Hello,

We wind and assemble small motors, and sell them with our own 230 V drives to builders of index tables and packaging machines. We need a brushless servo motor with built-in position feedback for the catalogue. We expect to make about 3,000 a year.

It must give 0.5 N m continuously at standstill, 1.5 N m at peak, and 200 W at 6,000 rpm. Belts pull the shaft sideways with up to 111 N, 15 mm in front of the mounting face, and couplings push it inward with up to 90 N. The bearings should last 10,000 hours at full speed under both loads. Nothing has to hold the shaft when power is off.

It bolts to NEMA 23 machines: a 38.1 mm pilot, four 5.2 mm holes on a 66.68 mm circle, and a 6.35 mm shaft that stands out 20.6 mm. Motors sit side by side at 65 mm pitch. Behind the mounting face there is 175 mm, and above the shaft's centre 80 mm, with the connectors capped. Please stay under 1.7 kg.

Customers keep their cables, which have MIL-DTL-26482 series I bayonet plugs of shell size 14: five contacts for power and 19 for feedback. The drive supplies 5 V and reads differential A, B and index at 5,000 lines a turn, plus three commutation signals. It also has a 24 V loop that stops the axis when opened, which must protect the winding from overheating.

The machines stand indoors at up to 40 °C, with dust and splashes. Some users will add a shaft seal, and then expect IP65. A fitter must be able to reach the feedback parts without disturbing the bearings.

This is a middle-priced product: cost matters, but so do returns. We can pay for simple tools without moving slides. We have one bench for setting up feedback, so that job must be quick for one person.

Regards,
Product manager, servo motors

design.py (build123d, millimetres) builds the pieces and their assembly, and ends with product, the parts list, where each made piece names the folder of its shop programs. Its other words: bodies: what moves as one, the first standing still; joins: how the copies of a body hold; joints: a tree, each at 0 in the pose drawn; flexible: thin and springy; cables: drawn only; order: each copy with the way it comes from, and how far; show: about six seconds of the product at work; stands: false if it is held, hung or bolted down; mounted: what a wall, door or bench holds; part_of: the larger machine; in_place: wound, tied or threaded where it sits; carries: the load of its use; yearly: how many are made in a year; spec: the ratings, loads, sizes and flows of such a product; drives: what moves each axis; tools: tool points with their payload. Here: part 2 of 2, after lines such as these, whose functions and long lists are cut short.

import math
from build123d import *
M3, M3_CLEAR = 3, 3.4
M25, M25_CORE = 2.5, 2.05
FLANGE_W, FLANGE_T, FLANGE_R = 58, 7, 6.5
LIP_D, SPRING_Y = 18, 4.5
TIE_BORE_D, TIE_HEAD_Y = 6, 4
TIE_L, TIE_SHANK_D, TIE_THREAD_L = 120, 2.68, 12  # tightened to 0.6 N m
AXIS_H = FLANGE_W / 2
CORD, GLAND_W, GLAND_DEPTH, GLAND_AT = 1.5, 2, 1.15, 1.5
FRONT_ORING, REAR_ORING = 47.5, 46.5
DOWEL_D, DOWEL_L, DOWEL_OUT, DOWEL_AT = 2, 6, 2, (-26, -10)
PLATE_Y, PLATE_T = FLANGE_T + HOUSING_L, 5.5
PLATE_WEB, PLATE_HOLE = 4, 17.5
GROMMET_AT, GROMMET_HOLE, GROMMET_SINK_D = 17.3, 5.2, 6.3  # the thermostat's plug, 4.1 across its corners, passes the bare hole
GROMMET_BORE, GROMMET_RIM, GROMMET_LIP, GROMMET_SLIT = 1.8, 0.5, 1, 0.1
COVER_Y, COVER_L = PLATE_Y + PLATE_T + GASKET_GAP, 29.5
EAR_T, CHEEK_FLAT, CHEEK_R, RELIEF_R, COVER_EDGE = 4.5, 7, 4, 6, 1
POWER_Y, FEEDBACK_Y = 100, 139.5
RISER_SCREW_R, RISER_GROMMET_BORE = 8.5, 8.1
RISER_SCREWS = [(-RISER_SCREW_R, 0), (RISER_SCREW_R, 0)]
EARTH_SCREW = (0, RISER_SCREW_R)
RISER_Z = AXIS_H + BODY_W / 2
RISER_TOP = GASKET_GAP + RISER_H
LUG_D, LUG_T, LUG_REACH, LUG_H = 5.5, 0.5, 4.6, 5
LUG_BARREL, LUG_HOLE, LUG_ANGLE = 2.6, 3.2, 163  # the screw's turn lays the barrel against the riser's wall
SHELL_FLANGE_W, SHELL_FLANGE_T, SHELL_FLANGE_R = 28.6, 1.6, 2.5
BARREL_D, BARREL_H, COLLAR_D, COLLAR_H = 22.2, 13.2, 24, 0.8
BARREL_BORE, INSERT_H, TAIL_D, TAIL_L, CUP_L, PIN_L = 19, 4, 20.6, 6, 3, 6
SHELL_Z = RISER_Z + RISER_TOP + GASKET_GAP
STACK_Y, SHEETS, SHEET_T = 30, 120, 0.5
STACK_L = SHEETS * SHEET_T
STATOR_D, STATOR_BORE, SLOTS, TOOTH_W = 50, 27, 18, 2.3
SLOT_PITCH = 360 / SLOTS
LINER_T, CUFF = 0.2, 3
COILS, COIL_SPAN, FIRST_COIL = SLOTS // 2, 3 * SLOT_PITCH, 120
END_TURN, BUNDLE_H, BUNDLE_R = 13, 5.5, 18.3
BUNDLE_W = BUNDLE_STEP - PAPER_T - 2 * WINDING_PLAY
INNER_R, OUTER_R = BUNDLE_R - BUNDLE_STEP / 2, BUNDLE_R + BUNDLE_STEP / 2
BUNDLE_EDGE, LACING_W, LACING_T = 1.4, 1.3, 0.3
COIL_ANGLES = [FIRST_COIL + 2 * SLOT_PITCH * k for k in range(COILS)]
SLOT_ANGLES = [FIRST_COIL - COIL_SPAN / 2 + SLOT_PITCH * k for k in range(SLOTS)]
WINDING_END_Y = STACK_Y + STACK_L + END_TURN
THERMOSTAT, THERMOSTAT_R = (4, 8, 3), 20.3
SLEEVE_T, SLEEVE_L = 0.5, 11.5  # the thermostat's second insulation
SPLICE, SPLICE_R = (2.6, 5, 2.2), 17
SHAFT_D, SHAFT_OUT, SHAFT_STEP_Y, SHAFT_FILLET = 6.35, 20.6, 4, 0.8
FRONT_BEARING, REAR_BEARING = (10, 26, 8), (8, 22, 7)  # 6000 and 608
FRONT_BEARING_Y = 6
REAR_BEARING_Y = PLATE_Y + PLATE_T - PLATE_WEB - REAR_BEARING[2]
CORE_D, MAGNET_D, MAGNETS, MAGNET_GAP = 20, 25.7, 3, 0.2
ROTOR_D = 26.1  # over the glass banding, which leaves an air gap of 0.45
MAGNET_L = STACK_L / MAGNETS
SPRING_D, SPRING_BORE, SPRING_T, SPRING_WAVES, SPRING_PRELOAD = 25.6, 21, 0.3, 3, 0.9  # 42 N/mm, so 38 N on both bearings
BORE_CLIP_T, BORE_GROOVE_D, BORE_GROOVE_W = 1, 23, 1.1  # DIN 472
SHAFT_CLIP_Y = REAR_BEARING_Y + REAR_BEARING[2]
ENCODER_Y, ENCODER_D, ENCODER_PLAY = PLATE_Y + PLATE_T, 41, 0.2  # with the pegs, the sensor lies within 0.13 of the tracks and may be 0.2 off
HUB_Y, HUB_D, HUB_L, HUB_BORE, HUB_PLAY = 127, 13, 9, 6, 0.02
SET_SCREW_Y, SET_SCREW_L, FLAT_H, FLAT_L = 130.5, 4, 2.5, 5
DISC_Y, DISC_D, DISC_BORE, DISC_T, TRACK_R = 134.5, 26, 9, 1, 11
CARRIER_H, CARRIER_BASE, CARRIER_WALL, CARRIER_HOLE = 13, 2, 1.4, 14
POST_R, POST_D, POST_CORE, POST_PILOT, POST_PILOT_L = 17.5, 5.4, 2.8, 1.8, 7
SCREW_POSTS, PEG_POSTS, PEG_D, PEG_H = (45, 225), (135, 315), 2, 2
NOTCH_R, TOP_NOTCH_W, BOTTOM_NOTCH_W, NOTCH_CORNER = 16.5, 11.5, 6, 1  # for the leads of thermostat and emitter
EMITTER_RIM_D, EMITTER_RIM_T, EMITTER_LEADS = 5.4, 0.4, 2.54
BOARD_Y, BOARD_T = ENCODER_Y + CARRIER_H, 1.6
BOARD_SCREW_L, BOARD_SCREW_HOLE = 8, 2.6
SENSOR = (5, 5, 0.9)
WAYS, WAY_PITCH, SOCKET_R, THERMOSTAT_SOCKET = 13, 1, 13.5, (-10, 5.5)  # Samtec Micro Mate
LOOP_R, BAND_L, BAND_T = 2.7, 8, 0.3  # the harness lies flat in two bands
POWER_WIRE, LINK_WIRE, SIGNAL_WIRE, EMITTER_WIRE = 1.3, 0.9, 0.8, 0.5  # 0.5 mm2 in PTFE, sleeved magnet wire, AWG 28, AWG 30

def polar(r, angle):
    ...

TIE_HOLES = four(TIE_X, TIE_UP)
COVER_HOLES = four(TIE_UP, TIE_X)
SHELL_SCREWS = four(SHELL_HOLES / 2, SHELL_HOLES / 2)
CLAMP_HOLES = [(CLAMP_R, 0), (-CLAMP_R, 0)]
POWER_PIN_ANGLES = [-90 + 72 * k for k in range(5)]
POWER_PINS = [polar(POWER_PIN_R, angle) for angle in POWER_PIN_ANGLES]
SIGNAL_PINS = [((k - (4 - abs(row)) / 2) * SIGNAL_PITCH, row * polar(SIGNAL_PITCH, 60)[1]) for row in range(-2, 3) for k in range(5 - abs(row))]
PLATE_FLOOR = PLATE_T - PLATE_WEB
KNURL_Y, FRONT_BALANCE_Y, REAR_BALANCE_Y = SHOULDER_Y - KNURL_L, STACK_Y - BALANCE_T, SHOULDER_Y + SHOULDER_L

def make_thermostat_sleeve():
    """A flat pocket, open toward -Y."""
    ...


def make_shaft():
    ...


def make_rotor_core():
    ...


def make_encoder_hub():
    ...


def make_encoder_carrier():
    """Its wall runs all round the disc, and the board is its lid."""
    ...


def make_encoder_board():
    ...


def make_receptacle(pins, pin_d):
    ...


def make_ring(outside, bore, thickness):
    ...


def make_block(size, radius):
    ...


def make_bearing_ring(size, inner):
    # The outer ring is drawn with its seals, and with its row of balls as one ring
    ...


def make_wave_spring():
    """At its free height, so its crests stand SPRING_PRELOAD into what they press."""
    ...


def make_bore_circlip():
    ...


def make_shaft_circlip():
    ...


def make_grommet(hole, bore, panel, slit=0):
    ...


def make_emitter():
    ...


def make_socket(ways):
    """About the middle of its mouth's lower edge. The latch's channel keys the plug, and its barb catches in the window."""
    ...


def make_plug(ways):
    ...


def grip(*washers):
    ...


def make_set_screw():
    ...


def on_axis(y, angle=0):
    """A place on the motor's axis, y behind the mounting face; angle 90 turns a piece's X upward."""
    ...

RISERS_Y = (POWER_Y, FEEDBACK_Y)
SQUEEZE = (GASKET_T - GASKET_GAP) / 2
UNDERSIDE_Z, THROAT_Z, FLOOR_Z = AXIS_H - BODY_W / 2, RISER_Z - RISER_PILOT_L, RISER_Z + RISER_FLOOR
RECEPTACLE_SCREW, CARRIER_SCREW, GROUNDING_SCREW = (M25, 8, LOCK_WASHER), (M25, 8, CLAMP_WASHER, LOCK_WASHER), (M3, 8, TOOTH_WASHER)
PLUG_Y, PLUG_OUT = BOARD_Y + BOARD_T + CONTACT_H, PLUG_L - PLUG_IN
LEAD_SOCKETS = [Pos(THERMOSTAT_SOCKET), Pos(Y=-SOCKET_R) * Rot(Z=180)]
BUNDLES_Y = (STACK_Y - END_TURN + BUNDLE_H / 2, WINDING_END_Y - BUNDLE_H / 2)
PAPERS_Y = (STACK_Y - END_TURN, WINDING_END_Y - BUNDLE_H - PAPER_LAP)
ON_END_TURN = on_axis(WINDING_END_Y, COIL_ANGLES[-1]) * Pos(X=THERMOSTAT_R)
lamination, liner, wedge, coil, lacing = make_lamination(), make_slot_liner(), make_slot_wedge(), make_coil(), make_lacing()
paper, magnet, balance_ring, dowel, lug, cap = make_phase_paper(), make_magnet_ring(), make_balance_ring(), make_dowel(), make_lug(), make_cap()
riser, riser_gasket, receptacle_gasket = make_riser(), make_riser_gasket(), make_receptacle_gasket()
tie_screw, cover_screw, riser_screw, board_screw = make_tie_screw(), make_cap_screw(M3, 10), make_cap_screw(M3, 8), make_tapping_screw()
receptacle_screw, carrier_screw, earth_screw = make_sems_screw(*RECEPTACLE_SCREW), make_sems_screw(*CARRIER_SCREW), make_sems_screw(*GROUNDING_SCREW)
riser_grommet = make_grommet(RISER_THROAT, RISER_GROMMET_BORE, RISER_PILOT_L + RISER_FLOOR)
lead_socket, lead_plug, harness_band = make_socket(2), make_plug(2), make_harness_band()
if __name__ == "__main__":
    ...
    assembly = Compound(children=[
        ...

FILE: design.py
        *[on_axis(y) * Pos(DOWEL_AT) * dowel for y in (FLANGE_T - DOWEL_OUT, PLATE_Y + DOWEL_OUT - DOWEL_L)],  # Dowel
        *[on_axis(TIE_HEAD_Y) * Pos(at) * Rot(X=180) * tie_screw for at in TIE_HOLES],  # Tie screw
        *[on_axis(COVER_Y + EAR_T) * Pos(at) * cover_screw for at in COVER_HOLES],  # Cover screw
        *[on_axis(STACK_Y + k * SHEET_T, SLOT_ANGLES[0]) * lamination for k in range(SHEETS)],  # Lamination
        *[on_axis(STACK_Y - CUFF, angle) * liner for angle in SLOT_ANGLES],  # Slot liner
        *[on_axis(STACK_Y - CUFF, angle) * wedge for angle in SLOT_ANGLES],  # Slot wedge
        *[on_axis(STACK_Y + STACK_L / 2, angle) * coil for angle in COIL_ANGLES],  # Stator coil
        *[on_axis(y, angle + SLOT_PITCH) * paper for y in PAPERS_Y for angle in COIL_ANGLES],  # Phase paper
        *[on_axis(y, angle + SLOT_PITCH) * Pos(X=BUNDLE_R) * Rot(X=flip) * lacing for y, flip in zip(BUNDLES_Y, (180, 0)) for angle in COIL_ANGLES],  # Lacing
        ON_END_TURN * make_thermostat_sleeve(),  # Thermostat sleeve-1
        ON_END_TURN * Pos(0, (SLEEVE_L - THERMOSTAT[1]) / 2 - SLEEVE_T, SLEEVE_T) * make_block(THERMOSTAT, 1),  # Thermostat-1
        on_axis(WINDING_END_Y, COIL_ANGLES[-2]) * Pos(X=SPLICE_R) * make_block(SPLICE, 0.4),  # Star splice-1
        on_axis(0) * make_shaft(),  # Shaft-1
        on_axis(STACK_Y) * make_rotor_core(),  # Rotor core-1
        *[on_axis(STACK_Y + k * MAGNET_L, k * SLOT_PITCH / MAGNETS) * magnet for k in range(MAGNETS)],  # Magnet ring
        on_axis(STACK_Y) * make_ring(ROTOR_D, MAGNET_D, STACK_L),  # Rotor banding-1
        *[on_axis(y) * balance_ring for y in (FRONT_BALANCE_Y, REAR_BALANCE_Y)],  # Balance ring
        on_axis(FRONT_BEARING_Y) * make_bearing_ring(FRONT_BEARING, True),  # Front bearing inner-1
        on_axis(FRONT_BEARING_Y) * make_bearing_ring(FRONT_BEARING, False),  # Front bearing outer-1
        on_axis(REAR_BEARING_Y) * make_bearing_ring(REAR_BEARING, True),  # Rear bearing inner-1
        on_axis(REAR_BEARING_Y) * make_bearing_ring(REAR_BEARING, False),  # Rear bearing outer-1
        on_axis(SPRING_Y - SPRING_PRELOAD / 2) * make_wave_spring(),  # Wave spring-1
        on_axis(REAR_BEARING_Y - BORE_CLIP_T, 90) * make_bore_circlip(),  # Bore circlip-1
        on_axis(SHAFT_CLIP_Y, 90) * make_shaft_circlip(),  # Shaft circlip-1
        on_axis(PLATE_Y + PLATE_FLOOR) * Pos(Y=GROMMET_AT) * make_grommet(GROMMET_HOLE, GROMMET_BORE, PLATE_WEB - GROMMET_LIP, GROMMET_SLIT),  # Grommet-1
        on_axis(ENCODER_Y) * make_encoder_carrier(),  # Encoder carrier-1
        on_axis(ENCODER_Y) * Pos(Y=-TRACK_R) * make_emitter(),  # Emitter-1
        *[on_axis(ENCODER_Y + CARRIER_BASE) * Pos(at) * carrier_screw for at in CLAMP_HOLES],  # Carrier screw
        on_axis(HUB_Y) * make_encoder_hub(),  # Encoder hub-1
        on_axis(DISC_Y) * make_ring(DISC_D, DISC_BORE, DISC_T),  # Code disc-1
        Pos(0, SET_SCREW_Y, AXIS_H + FLAT_H + SET_SCREW_L) * make_set_screw(),  # Set screw-1
        on_axis(BOARD_Y) * make_encoder_board(),  # Encoder board-1
        on_axis(BOARD_Y - SENSOR[2]) * Pos(Y=-TRACK_R) * make_block(SENSOR, 0.1),  # Optical sensor-1
        on_axis(BOARD_Y + BOARD_T) * Pos(Y=SOCKET_R) * make_socket(WAYS),  # Board socket-1
        on_axis(BOARD_Y + BOARD_T) * Pos(Y=SOCKET_R) * make_plug(WAYS),  # Harness plug-1
        *[Pos(0, PLUG_Y + back * LOOP_R, AXIS_H + SOCKET_R + PLUG_OUT - 2 * LOOP_R) * harness_band for back in (2, 4)],  # Harness band
        *[on_axis(BOARD_Y + BOARD_T) * place * lead_socket for place in LEAD_SOCKETS],  # Lead socket
        *[on_axis(BOARD_Y + BOARD_T) * place * lead_plug for place in LEAD_SOCKETS],  # Lead plug
        *[on_axis(BOARD_Y + BOARD_T) * Pos(polar(POST_R, angle)) * board_screw for angle in SCREW_POSTS],  # Board screw
        *[Pos(0, y, RISER_Z - SQUEEZE) * riser_gasket for y in RISERS_Y],  # Riser gasket
        *[Pos(0, y, RISER_Z) * riser for y in RISERS_Y],  # Riser
        *[Pos(0, y, THROAT_Z) * riser_grommet for y in RISERS_Y],  # Riser grommet
        *[Pos(0, y, FLOOR_Z) * Pos(at) * riser_screw for y in RISERS_Y for at in RISER_SCREWS],  # Riser screw
        *[Pos(0, y, FLOOR_Z) * Pos(EARTH_SCREW) * Rot(Z=LUG_ANGLE) * lug for y in RISERS_Y],  # Earth lug
        *[Pos(0, y, FLOOR_Z + LUG_T) * Pos(EARTH_SCREW) * earth_screw for y in RISERS_Y],  # Earth screw
        *[Pos(0, y, RISER_Z + RISER_TOP - SQUEEZE) * receptacle_gasket for y in RISERS_Y],  # Receptacle gasket
        Pos(0, POWER_Y, SHELL_Z) * make_receptacle(POWER_PINS, 1.6),  # Power receptacle-1
        Pos(0, FEEDBACK_Y, SHELL_Z) * make_receptacle(SIGNAL_PINS, 1),  # Feedback receptacle-1
        *[Pos(0, y, SHELL_Z + SHELL_FLANGE_T) * Pos(at) * receptacle_screw for y in RISERS_Y for at in SHELL_SCREWS],  # Receptacle screw
        *[Pos(0, y, SHELL_Z + SHELL_FLANGE_T + BARREL_H) * cap for y in RISERS_Y],  # Cap
    ])

# Wiring
UP, DOWN, FRONT, REAR = [0, 0, 1], [0, 0, -1], [0, -1, 0], [0, 1, 0]
CUP_Z, LEAD_R = SHELL_Z - TAIL_L - CUP_L, OUTER_R + BUNDLE_W / 2 + LACING_T + POWER_WIRE / 2
PHASE_SLACK_R, EARTH_SLACK_R, SLACK_RISE = 6.5, 9.5, 1.9
COIL_START, COIL_FINISH = -26, 14  # degrees from a coil's middle
SIGNAL_COLOURS = "red black blue white #7fc7e8 grey yellow orange brown purple pink white white".split()  # green is kept for the earth lead beside them


def point(x, y, z, way):
    return ["frame", [x, y, z], way]


def on_winding(r, angle, behind=0, way=1, climb=0):
    """A point behind the rear end turns, heading round the axis."""
    (x, up), (dx, dup) = polar(r, angle), polar(way, angle + 90)
    return point(-x, WINDING_END_Y + behind, AXIS_H + up, [-dx, climb, dup])


def round_winding(start, behind, end):
    """Out of an end turn's outer face, and round it toward the riser."""
    clear = start - SLOT_PITCH / 2
    return [on_winding(LEAD_R - LACING_T, start, behind, -1), *[on_winding(LEAD_R, angle, behind, -1) for angle in (clear, (clear + end) / 2, end)]]


def at_thermostat(across, along, way, behind=0):
    """A point in line with the thermostat, from the middle of its sleeve."""
    place = ON_END_TURN * Pos(across, along, SLEEVE_T + THERMOSTAT[2] / 2 + behind)
    return point(*place.position, list((place * Pos(way)).position - place.position))


def in_riser(riser_y, r, angle, z, outward=0, climb=SLACK_RISE):
    """A point heading round a riser's axis; outward and climb are what it gains in a quarter turn."""
    (x, y), (cos, sin), along = polar(r, angle), polar(1, angle), r * math.pi / 2
    return point(x, riser_y + y, z, [outward * cos - along * sin, outward * sin + along * cos, climb])


def slack(riser_y, r, cup, quarters):
    """Quarter turns of lead that end at a solder cup, so that the receptacle lifts clear of its riser."""
    angle, step = math.degrees(math.atan2(cup[1], cup[0])), (r - math.hypot(*cup)) / 2
    return [in_riser(riser_y, r - step * max(2 - k, 0), angle - 90 * k, CUP_Z - k * SLACK_RISE, -step if k < 2 else 0) for k in range(quarters, -1, -1)]


def to_signal_cup(cup):
    """Up through the rear riser's grommet to a solder cup."""
    return [point(cup[0] / 2, FEEDBACK_Y + cup[1] / 2, z, UP) for z in (THROAT_Z, FLOOR_Z)] + [point(cup[0], FEEDBACK_Y + cup[1], CUP_Z, UP)]


def to_power_cup(pin):
    """Twisted through the front riser's grommet, and on through a turn of slack."""
    angle = POWER_PIN_ANGLES[pin]
    twist = [in_riser(POWER_Y, 3, angle - 190, THROAT_Z, 0, 16), in_riser(POWER_Y, 3, angle - 90, FLOOR_Z + GROMMET_LIP, 1, 4), in_riser(POWER_Y, 6, angle, FLOOR_Z + 5, 2.5, 4.5)]
    return twist + slack(POWER_Y, PHASE_SLACK_R, POWER_PINS[pin], 3)


def from_plug(x):
    """Out of the harness plug and through a loop of slack, so that the cover lifts clear of the plug."""
    loop = [(0, 0, UP), (1, 1, REAR), (2, 0, DOWN), (2, -4, DOWN), (3, -5, REAR), (4, -4, UP), (4, 1, UP), (2.5, 2.3, FRONT)]
    return [point(x, PLUG_Y + back * LOOP_R, AXIS_H + SOCKET_R + PLUG_OUT + up * LOOP_R, way) for back, up, way in loop]


def wire(d, colour, through):
    return {"d": d, "finish": colour, "through": through}


def earth_lead(riser_y, cup, d):
    x, y = polar(LUG_REACH, LUG_ANGLE)
    return wire(d, "green plastic", [point(x, riser_y + RISER_SCREW_R + y, FLOOR_Z + LUG_H, [-0.5, -0.5, 1]), *slack(riser_y, EARTH_SLACK_R, cup, 3)])


phase_leads = [
    wire(POWER_WIRE, "brown plastic", [point(0, BUNDLES_Y[1] - POWER_WIRE, AXIS_H + OUTER_R + BUNDLE_W / 2, [0.1, -0.5, 1]), *to_power_cup(3)]),
    wire(POWER_WIRE, "black plastic", [*round_winding(COIL_ANGLES[1] + COIL_START, -BUNDLE_H / 2, 112), *to_power_cup(4)]),
    wire(POWER_WIRE, "blue plastic", [*round_winding(COIL_ANGLES[2] + COIL_START, -POWER_WIRE, 104), *to_power_cup(0)])]
coil_links = [wire(LINK_WIRE, "copper", [on_winding(INNER_R, a + COIL_FINISH, 0.3, 1, 0.3), on_winding(BUNDLE_R, (a + COIL_FINISH + b + COIL_START) / 2, 1.8), on_winding(OUTER_R, b + COIL_START, 0.3, 1, -0.3)])
              for a, b in zip(COIL_ANGLES, COIL_ANGLES[3:])]
star_leads = [wire(LINK_WIRE, "copper", [on_winding(INNER_R, angle + finish, 0.3, way, climb), on_winding(SPLICE_R + across, COIL_ANGLES[-2] - way * math.degrees(SPLICE[1] / 2 / SPLICE_R), SPLICE[2] / 2, way)])
              for angle, finish, way, climb, across in zip(COIL_ANGLES[-3:], (COIL_FINISH, COIL_SPAN / 2, COIL_FINISH), (1, -1, -1), (0.35, 0.3, 0.3), (0, -0.6, 0.7))]
thermostat_leads = [wire(SIGNAL_WIRE, "white plastic", [
    at_thermostat(-x, SLEEVE_L / 2 - SLEEVE_T - THERMOSTAT[1], (0, -1, 0)), at_thermostat(-x, -SLEEVE_L / 2, (0, -1, 0)),
    at_thermostat(-x - 0.5, -SLEEVE_L / 2 - 3, (-0.3, -0.2, 1), 3.5),
    point(x, PLATE_Y - 1, AXIS_H + GROMMET_AT, REAR), point(x, ENCODER_Y, AXIS_H + GROMMET_AT, REAR),
    point(x + TOP_NOTCH_W / 2 - 1.6, BOARD_Y, AXIS_H + GROMMET_AT + 0.5, [0.3, 1, 0]),
    point(x - THERMOSTAT_SOCKET[0], PLUG_Y + 1.5, AXIS_H + SOCKET_R, [0.1, -0.2, -1]),
    point(x - THERMOSTAT_SOCKET[0], PLUG_Y, AXIS_H + THERMOSTAT_SOCKET[1] + PLUG_OUT, DOWN)]) for x in (-WAY_PITCH / 2, WAY_PITCH / 2)]
emitter_leads = [wire(EMITTER_WIRE, colour, [
    point(side * EMITTER_LEADS, ENCODER_Y - 0.6, AXIS_H - TRACK_R, [0, -0.3, -1]), point(side * EMITTER_LEADS, ENCODER_Y - 1.3, AXIS_H - SOCKET_R - PLUG_OUT, DOWN),
    point(side * EMITTER_LEADS, ENCODER_Y + 1.4, AXIS_H - SOCKET_R - PLUG_OUT - LOOP_R, REAR),
    point(side * WAY_PITCH, PLUG_Y - LOOP_R, AXIS_H - SOCKET_R - PLUG_OUT - LOOP_R, REAR), point(side * WAY_PITCH, PLUG_Y, AXIS_H - SOCKET_R - PLUG_OUT, UP)])
    for side, colour in ((-0.5, "red plastic"), (0.5, "black plastic"))]
encoder_leads = [wire(SIGNAL_WIRE, f"{colour} plastic", from_plug((k - WAYS // 2) * WAY_PITCH) + to_signal_cup(cup))
                 for k, (cup, colour) in enumerate(zip(sorted(SIGNAL_PINS[1:2] + SIGNAL_PINS[3:9] + SIGNAL_PINS[10:16]), SIGNAL_COLOURS))]
earth_leads = [earth_lead(POWER_Y, POWER_PINS[2], POWER_WIRE), earth_lead(FEEDBACK_Y, SIGNAL_PINS[-1], POWER_WIRE)]


def copies(name, count):
    return [f"{name}-{k + 1}" for k in range(count)]


def put(names, way, travel, **how):
    return {"put": [names] if isinstance(names, str) else names, "from": way, "travel": travel, **how}


def sems(washer_names, d, length, *washers):
    return {"bought": f"socket cap screw M{d}x{length} with captive {washer_names}", "material": "steel", "finish": "blackened steel",
            "threads": [{"male": True, "d": d, "pitch": {M25: 0.45, M3: 0.5}[d], "from": [0, 0, 0], "to": [0, 0, grip(*washers) - length]}]}


def sealed_bearing(number):
    """Non-contact seals, and C3 clearance for the tight journal and the warm rotor."""
    return {"bought": f"ball bearing {number}-2RZ C3, sealed and greased for life", "material": "steel", "finish": "steel"}


def riser_steps(k, receptacle):
    return [put(f"Riser gasket-{k}", UP, 5),
            {"group": f"riser {k}", "steps": [{"put": [f"Riser-{k}"]}, put(f"Riser grommet-{k}", DOWN, 10)]},
            put(f"@riser {k}", UP, 10),
            put(copies("Riser screw", 2 * k)[-2:], UP, 35),
            put(f"Earth lug-{k}", UP, 30),
            put(f"Earth screw-{k}", UP, 35),
            put(f"Receptacle gasket-{k}", UP, 5),
            put(receptacle, UP, 15),
            put(copies("Receptacle screw", 4 * k)[-4:], UP, 25)]


BLACK = "#26282d paint"  # textured powder coat, masked on bores, threads, joint faces and earth points

product = {
    "name": "Brushless servo motor, NEMA 23, 0.5 N m, with optical encoder",
    "yearly": 3000,
    "pieces": {
        "Housing": {"folder": "housing", "material": "aluminium 6063-T6", "finish": BLACK},
        "Flange": {"folder": "flange", "material": "aluminium A380", "finish": "aluminium"},
        "Rear plate": {"folder": "rear_plate", "material": "aluminium A380", "finish": "aluminium",
                       "threads": [{"male": False, "d": M3, "pitch": 0.5, "from": [*at, 0], "to": [*at, PLATE_T]} for at in TIE_HOLES]},
        "Cover": {"folder": "cover", "material": "aluminium A380", "finish": BLACK},
        "Riser": {"folder": "riser", "material": "aluminium 6061-T6", "finish": BLACK},
        "Tie screw": {"folder": "tie_screw", "material": "bolt steel 23MnB4", "finish": "blackened steel",
                      "threads": [{"male": True, "d": M3, "pitch": 0.5, "from": [0, 0, TIE_THREAD_L - TIE_L], "to": [0, 0, -TIE_L]}]},
        "Cover gasket": {"folder": "cover_gasket", "material": "rubber NBR", "finish": "black rubber"},
        "Riser gasket": {"folder": "riser_gasket", "material": "rubber NBR", "finish": "black rubber"},
        "Lamination": {"folder": "lamination", "material": "electrical steel M400-50A", "finish": "steel"},  # sold annealed and coated with bonding varnish, which insulates the sheets
        "Slot liner": {"folder": "slot_liner", "material": "PET", "finish": "#efe6cf plastic"},  # polyester film faced with aramid paper
        "Slot wedge": {"folder": "slot_wedge", "material": "PET", "finish": "#d9c9a0 plastic"},  # the same laminate
        "Shaft": {"folder": "shaft", "material": "stainless steel 420", "finish": "stainless steel"},  # from bar that is sold quenched and tempered to 600 MPa yield
        "Rotor core": {"folder": "rotor_core", "material": "free-cutting steel 11SMnPb30", "finish": "steel"},
        "Balance ring": {"folder": "balance_ring", "material": "brass C360", "finish": "brass"},
        "Encoder hub": {"folder": "encoder_hub", "material": "aluminium 6061-T6", "finish": "aluminium"},
        "Encoder carrier": {"folder": "encoder_carrier", "material": "PBT-GF30", "finish": "black plastic"},
        "Encoder board": {"folder": "encoder_board", "material": "FR4", "finish": "green plastic"},
        "Stator coil": {"bought": "enamelled copper wire 0.63 mm, class H, coil of 29 turns", "material": "copper", "finish": "copper", "grams": 16},  # only the wire is bought and the maker winds it
        "Lacing": {"bought": "polyester lacing tape 1.3 x 0.3", "material": "fabric", "finish": "white fabric", "grams": 0.02},
        "Phase paper": {"bought": "aramid paper tape 6.5 x 0.25, class H", "material": "card", "finish": "#efe6cf plastic", "grams": 0.02, "flexible": True},
        "Thermostat": {"bought": "bimetal winding thermostat, opens at 130 C, 24 V 1 A, sealed in a 2 kV cap, with triple-insulated leads", "finish": "white plastic", "grams": 1},
        "Thermostat sleeve": {"bought": "closed-end insulating sleeve, polyester and aramid, wall 0.5, 4 kV, class F", "material": "PET", "finish": "#d9c9a0 plastic", "grams": 0.1},
        "Star splice": {"bought": "insulated crimp splice for magnet wire, 1 mm2", "finish": "yellow plastic", "grams": 0.2},
        "Magnet ring": {"bought": "NdFeB ring magnet N35SH, six poles, 25.7 x 20 x 20", "finish": "nickel", "grams": 31},
        "Rotor banding": {"bought": "resin-impregnated glass banding tape, class H", "material": "fabric", "finish": "#c9b26b plastic", "grams": 1.9},  # wound on, cured and turned true
        "Front bearing inner": sealed_bearing(6000),
        "Front bearing outer": sealed_bearing(6000),
        "Rear bearing inner": sealed_bearing(608),
        "Rear bearing outer": sealed_bearing(608),
        "Wave spring": {"bought": "wave spring washer 25.6 x 21 x 0.3 for bearing preload, free height 2.4, 38 N at 1.5", "material": "spring steel", "finish": "blackened steel", "grams": 0.4, "flexible": True},
        "Bore circlip": {"bought": "circlip DIN 472 22 x 1", "material": "spring steel", "finish": "blackened steel", "grams": 1.1, "flexible": True},
        "Shaft circlip": {"bought": "circlip DIN 471 8 x 0.8", "material": "spring steel", "finish": "blackened steel", "grams": 0.2, "flexible": True},
        "Front O-ring": {"bought": f"ORING {FRONT_ORING}x{CORD}", "material": "rubber FKM"},
        "Rear O-ring": {"bought": f"ORING {REAR_ORING}x{CORD}", "material": "rubber FKM"},
        "Grommet": {"bought": "split grommet, bore 1.8, for a hole of 5.2", "material": "silicone", "finish": "black rubber", "grams": 0.1},
        "Riser grommet": {"bought": "grommet, bore 8.1, for a hole of 9.5", "material": "silicone", "finish": "black rubber", "grams": 0.2},
        "Dowel": {"bought": f"ISO2338 {DOWEL_D}x{DOWEL_L}"},
        "Cover screw": {"bought": "ISO4762 M3x10", "finish": "blackened steel"},
        "Riser screw": {"bought": "ISO4762 M3x8"},
        "Earth screw": {**sems("toothed washer", *GROUNDING_SCREW), "grams": 0.9},
        "Receptacle screw": {**sems("spring washer", *RECEPTACLE_SCREW), "grams": 0.6},
        "Carrier screw": {**sems("spring washer and large plain washer", *CARRIER_SCREW), "grams": 0.9},
        "Board screw": {"bought": f"TAPPING 2.2x{BOARD_SCREW_L}"},
        "Set screw": {"bought": f"ISO4026 M3x{SET_SCREW_L}"},
        "Earth lug": {"bought": "crimp ring terminal 3.2, 0.5 mm2, bent up", "material": "copper", "finish": "tin", "grams": 0.4},
        "Code disc": {"bought": "glass code disc 26 x 9 x 1, 1250 lines, index and six-pole commutation tracks", "material": "glass", "finish": "clear", "grams": 1.2},
        "Emitter": {"bought": "infrared LED 850 nm 30 mA, TO-46 with lens, to 125 C", "finish": "nickel", "grams": 0.3},
        "Optical sensor": {"bought": "photodiode array encoder chip, six channels, x4 interpolation, 5 V, QFN32, to 120 C", "finish": "black plastic", "grams": 0.1},
        "Board socket": {"bought": "Samtec Micro Mate socket T1M-13-GF-SH-L, 13 ways, 1 A, to 125 C", "finish": "white plastic", "grams": 0.3},
        "Harness plug": {"bought": "Samtec Micro Mate latching plug ISS1-13-L, 13 ways, 1 A, to 125 C", "material": "PA6", "finish": "white plastic", "grams": 0.2},
        "Lead socket": {"bought": "Samtec Micro Mate socket T1M-02-GF-SH-L, 2 ways, 1 A, to 125 C", "finish": "white plastic", "grams": 0.1},
        "Lead plug": {"bought": "Samtec Micro Mate latching plug ISS1-02-L, 2 ways, 1 A, to 125 C", "material": "PA6", "finish": "white plastic", "grams": 0.05},
        "Harness band": {"bought": "self-fusing silicone tape 8 x 0.3", "material": "silicone", "finish": "black rubber", "grams": 0.1},
        "Power receptacle": {"bought": "bayonet receptacle MS3112E14-5P, 600 V 13 A", "finish": "nickel", "grams": 18},
        "Feedback receptacle": {"bought": "bayonet receptacle MS3112E14-19P, 7.5 A", "finish": "nickel", "grams": 19},
        "Receptacle gasket": {"bought": "flange gasket for shell size 14, 1 mm", "material": "rubber CR", "finish": "black rubber", "grams": 0.6},
        "Cap": {"bought": "push-on dust cap for shell size 14", "material": "LDPE", "finish": "#2a2c33 plastic", "grams": 1.4, "flexible": True},
        "Rating label": {"bought": "self-adhesive polyester label 32 x 22", "material": "PET", "finish": "grey plastic", "grams": 0.1},
        "Warning label": {"bought": "self-adhesive polyester label 25 x 25, hot-surface sign ISO 7010 W017, to 150 C", "material": "PET", "finish": "yellow plastic", "grams": 0.1},
    },
    "bodies": {
        "frame": ["Housing-1"],
        "rotor": ["Shaft-1", "Rotor core-1", *copies("Magnet ring", MAGNETS), "Rotor banding-1", *copies("Balance ring", 2),
                  "Front bearing inner-1", "Rear bearing inner-1", "Shaft circlip-1", "Encoder hub-1", "Code disc-1", "Set screw-1"],
    },
    "joins": [
        # Threadlocker locks every machine screw but the earth screws; it is not listed as glue
        # The stack is shrunk into the housing at 160 C over retaining compound, not pressed; its glue is bonding varnish, and the winding's is dipping varnish
        *[[f"Lamination-{k}", f"Lamination-{k + 1}", "glue"] for k in range(1, SHEETS)],
        *[[name, "Housing-1", "press"] for name in copies("Lamination", SHEETS)],
        *[[name, "Lamination-1", "glue"] for name in copies("Slot liner", SLOTS)],
        *[[f"Stator coil-{k + 1}", f"{piece}-{(2 * k + slot) % SLOTS + 1}", "glue"] for k in range(COILS) for slot in (0, 3) for piece in ("Slot liner", "Slot wedge")],
        *[[f"Lacing-{k + 1}", f"Stator coil-{k % COILS + 1}", "tie"] for k in range(2 * COILS)],
        *[[f"Phase paper-{k + 1}", f"Stator coil-{k % COILS + 1}", "glue"] for k in range(2 * COILS)],
        ["Thermostat-1", "Thermostat sleeve-1", "glue"],
        ["Thermostat sleeve-1", f"Stator coil-{COILS}", "glue"],
        ["Star splice-1", f"Stator coil-{COILS - 1}", "glue"],
        *[[name, "Shaft-1", "press"] for name in ("Rotor core-1", *copies("Balance ring", 2), "Front bearing inner-1", "Rear bearing inner-1")],
        # The magnets' glue is elastic and is cured at 130 C, so the core never grows against the rings in service.
        *[[name, other, "glue"] for name in copies("Magnet ring", MAGNETS) for other in ("Rotor core-1", "Rotor banding-1")],
        *[[name, "Housing-1", "press"] for name in copies("Dowel", 2)],
        ["Shaft circlip-1", "Shaft-1", "snap"],
        ["Bore circlip-1", "Rear plate-1", "snap"],
        ["Grommet-1", "Rear plate-1", "snap"],
        *[[f"Riser grommet-{k}", f"Riser-{k}", "snap"] for k in (1, 2)],
        ["Code disc-1", "Encoder hub-1", "glue"],
        ["Emitter-1", "Encoder carrier-1", "glue"],
        ["Optical sensor-1", "Encoder board-1", "solder"],
        ["Board socket-1", "Encoder board-1", "solder"],
        *[[name, "Encoder board-1", "solder"] for name in copies("Lead socket", 2)],
        ["Harness plug-1", "Board socket-1", "snap"],
        *[[f"Lead plug-{k}", f"Lead socket-{k}", "snap"] for k in (1, 2)],
        ["Cap-1", "Power receptacle-1", "press"],
        ["Cap-2", "Feedback receptacle-1", "press"],
        ["Rating label-1", "Housing-1", "glue"],
        ["Warning label-1", "Housing-1", "glue"],
    ],
    "joints": [{"name": "shaft", "type": "hinge", "on": "frame", "moves": "rotor", "at": [0, FRONT_BEARING_Y, AXIS_H], "axis": FRONT}],
    # 0.5 N m is the stall rating, with 15 W lost in the copper. At 6000 rpm it is rated 0.32 N m or 200 W, and loses 6 W there and 18 W in the iron.
    "drives": [{"joint": "shaft", "by": ["Stator coil-1", "Magnet ring-2"], "rated": 0.5, "peak": 1.5, "speed": 36000, "brake": False}],
    "tools": [{"on": "Shaft-1", "at": [0, -SHAFT_OUT / 2, AXIS_H], "payload_kg": 11.3}],

    # Rails, both from the separate drive, which also holds the fuses and the stop circuit:
    #   Motor: three phases from the 230 V inverter, crests of 2.8 A continuous and 8.3 A peak at 0.18 N m/A. Power receptacle (13 A a contact),
    #     phase_leads (0.5 mm2), three coils in series through coil_links, star_leads, star splice. The first of earth_leads earths the housing.
    #   Encoder: 5 V, 180 mA at most. Feedback receptacle, encoder_leads (5 V, 0 V, A+ A- B+ B- Z+ Z-, U, V, W), harness plug, board.
    #     The sensor regulates the emitter, up to 30 mA, through the second lead plug and emitter_leads. The second of earth_leads takes the cable's screen to the cover.
    #   Thermostat: normally closed, on the drive's 24 V input, 10 mA. thermostat_leads, first lead plug, board, the last two of encoder_leads,
    #     feedback receptacle. Open, it cuts the drive. Cap, sleeve and triple-insulated leads give it reinforced insulation from the winding, tested at 3 kV.
    "cables": phase_leads + coil_links + star_leads + earth_leads + thermostat_leads + emitter_leads + encoder_leads,
    "order": [
        {"put": ["Housing-1"]},
        put("Dowel-1", FRONT, 10),
        put("Dowel-2", REAR, 10),
        {"group": "stator", "steps": [
            {"put": ["Lamination-1"]},
            *[put(name, REAR, 3) for name in copies("Lamination", SHEETS)[1:]],
            put(copies("Slot liner", SLOTS), REAR, 70),
            put(copies("Slot wedge", SLOTS), REAR, 80),  # the inserter draws coils and wedges in with one stroke; listed as two steps
            *[{"put": [name], "in_place": "wound"} for name in copies("Stator coil", COILS)],
            put(copies("Phase paper", COILS), FRONT, 10),
            put(copies("Phase paper", 2 * COILS)[COILS:], REAR, 10),
            {"put": copies("Lacing", 2 * COILS), "in_place": "tied"},
            {"group": "thermostat", "steps": [{"put": ["Thermostat sleeve-1"]}, put("Thermostat-1", at_thermostat(0, 0, (0, -1, 0))[2], 15)]},
            put("@thermostat", REAR, 10),
            put("Star splice-1", REAR, 10)]},
        put("@stator", FRONT, 105),  # phase leads up; the carrier's slots take up 10 degrees either way
        *riser_steps(1, "Power receptacle-1"),  # the wound housing is wired and flash-tested as a unit of its own
        {"group": "rear plate", "steps": [
            {"put": ["Rear plate-1"]},
            put(["Rear bearing inner-1", "Rear bearing outer-1"], FRONT, 15),
            put("Bore circlip-1", FRONT, 10),
            put("Rear O-ring-1", FRONT, 12)]},
        put("@rear plate", REAR, 15),  # the thermostat's plug is passed through it first
        put("Grommet-1", REAR, 12),  # opened round the two leads
        {"group": "rotor and flange", "steps": [
            {"put": ["Shaft-1"]},
            put("Rotor core-1", FRONT, 120),
            put("Balance ring-1", FRONT, 60),
            *[put(name, REAR, 120) for name in copies("Magnet ring", MAGNETS)],  # a jig centres them and clocks their poles to the shaft's flat
            put("Balance ring-2", REAR, 60),
            {"put": ["Rotor banding-1"], "in_place": "wound"},
            put(["Front bearing inner-1", "Front bearing outer-1"], FRONT, 40),
            {"group": "flange", "steps": [{"put": ["Flange-1"]}, put("Front O-ring-1", REAR, 10), put("Wave spring-1", REAR, 15)]},
            put("@flange", FRONT, 40)]},
        # The rotor goes in between two centres. The rear one is a mandrel through the rear bearing, in a sleeve that backs the inner ring.
        put("@rotor and flange", FRONT, 150),
        put(copies("Tie screw", 4), FRONT, 130),
        put("Shaft circlip-1", REAR, 20),
        put("Encoder hub-1", REAR, 15),
        put("Set screw-1", UP, 30),
        {"group": "encoder carrier", "steps": [{"put": ["Encoder carrier-1"]}, put("Emitter-1", FRONT, 10)]},
        put("@encoder carrier", REAR, 20),
        put(copies("Carrier screw", 2), REAR, 25),  # tightened to 0.2 N m through the board's slots, once the carrier is turned to the commutation edge
        # The index lies over the set screw. The shaft is turned under a camera and the tracks are centred within 0.005, or 1.6 minutes of arc; then UV light sets the glue.
        put("Code disc-1", REAR, 10),
        {"group": "encoder board", "steps": [{"put": ["Encoder board-1"]}, put("Optical sensor-1", FRONT, 5), put(["Board socket-1", *copies("Lead socket", 2)], REAR, 5)]},
        put("@encoder board", REAR, 10),
        put(copies("Board screw", 2), REAR, 12),
        put("Lead plug-1", UP, 20),
        put("Lead plug-2", DOWN, 12),
        put("Cover gasket-1", REAR, 25),
        # Cover, riser, receptacle and harness are wired and tested aside, with the leads drawn back through the cover's open mouth. One plug joins them to the motor.
        {"group": "wired cover", "steps": [{"put": ["Cover-1"]}, *riser_steps(2, "Feedback receptacle-1"), {"put": copies("Harness band", 2), "in_place": "wound"}]},
        put("Harness plug-1", UP, 12),
        put("@wired cover", REAR, 25),
        put(copies("Cover screw", 4), REAR, 40),
        put(copies("Cap", 2), UP, 15),
        put("Rating label-1", DOWN, 5),
        put("Warning label-1", UP, 5),
    ],
    "show": [{"move": {"shaft": 90}, "seconds": 0.8}, {"move": {"shaft": 180}, "seconds": 0.8},
             {"move": {"shaft": 1440}, "seconds": 3, "steady": True}, {"move": {"shaft": 1080}, "seconds": 1.4}],
    "carries": [{"on": ["Shaft-1"], "newtons": 111}],
    "stands": False,
    "mounted": ["Flange-1"],
    "part_of": "index table or packaging machine",
    "spec": {
        "grams": 1500, "size": [58, 176, None], "volts": 230, "watts": 200,
        "mates": [["Flange-1", "NEMA 23"]],
        "loads": [{"on": "Shaft-1", "newtons": 111, "way": DOWN, "at": [0, -15, AXIS_H]}, {"on": "Shaft-1", "newtons": 90, "way": REAR, "at": [0, -SHAFT_OUT, AXIS_H]},
                  {"joint": "shaft", "newton_metres": 1.5}],
    },
}
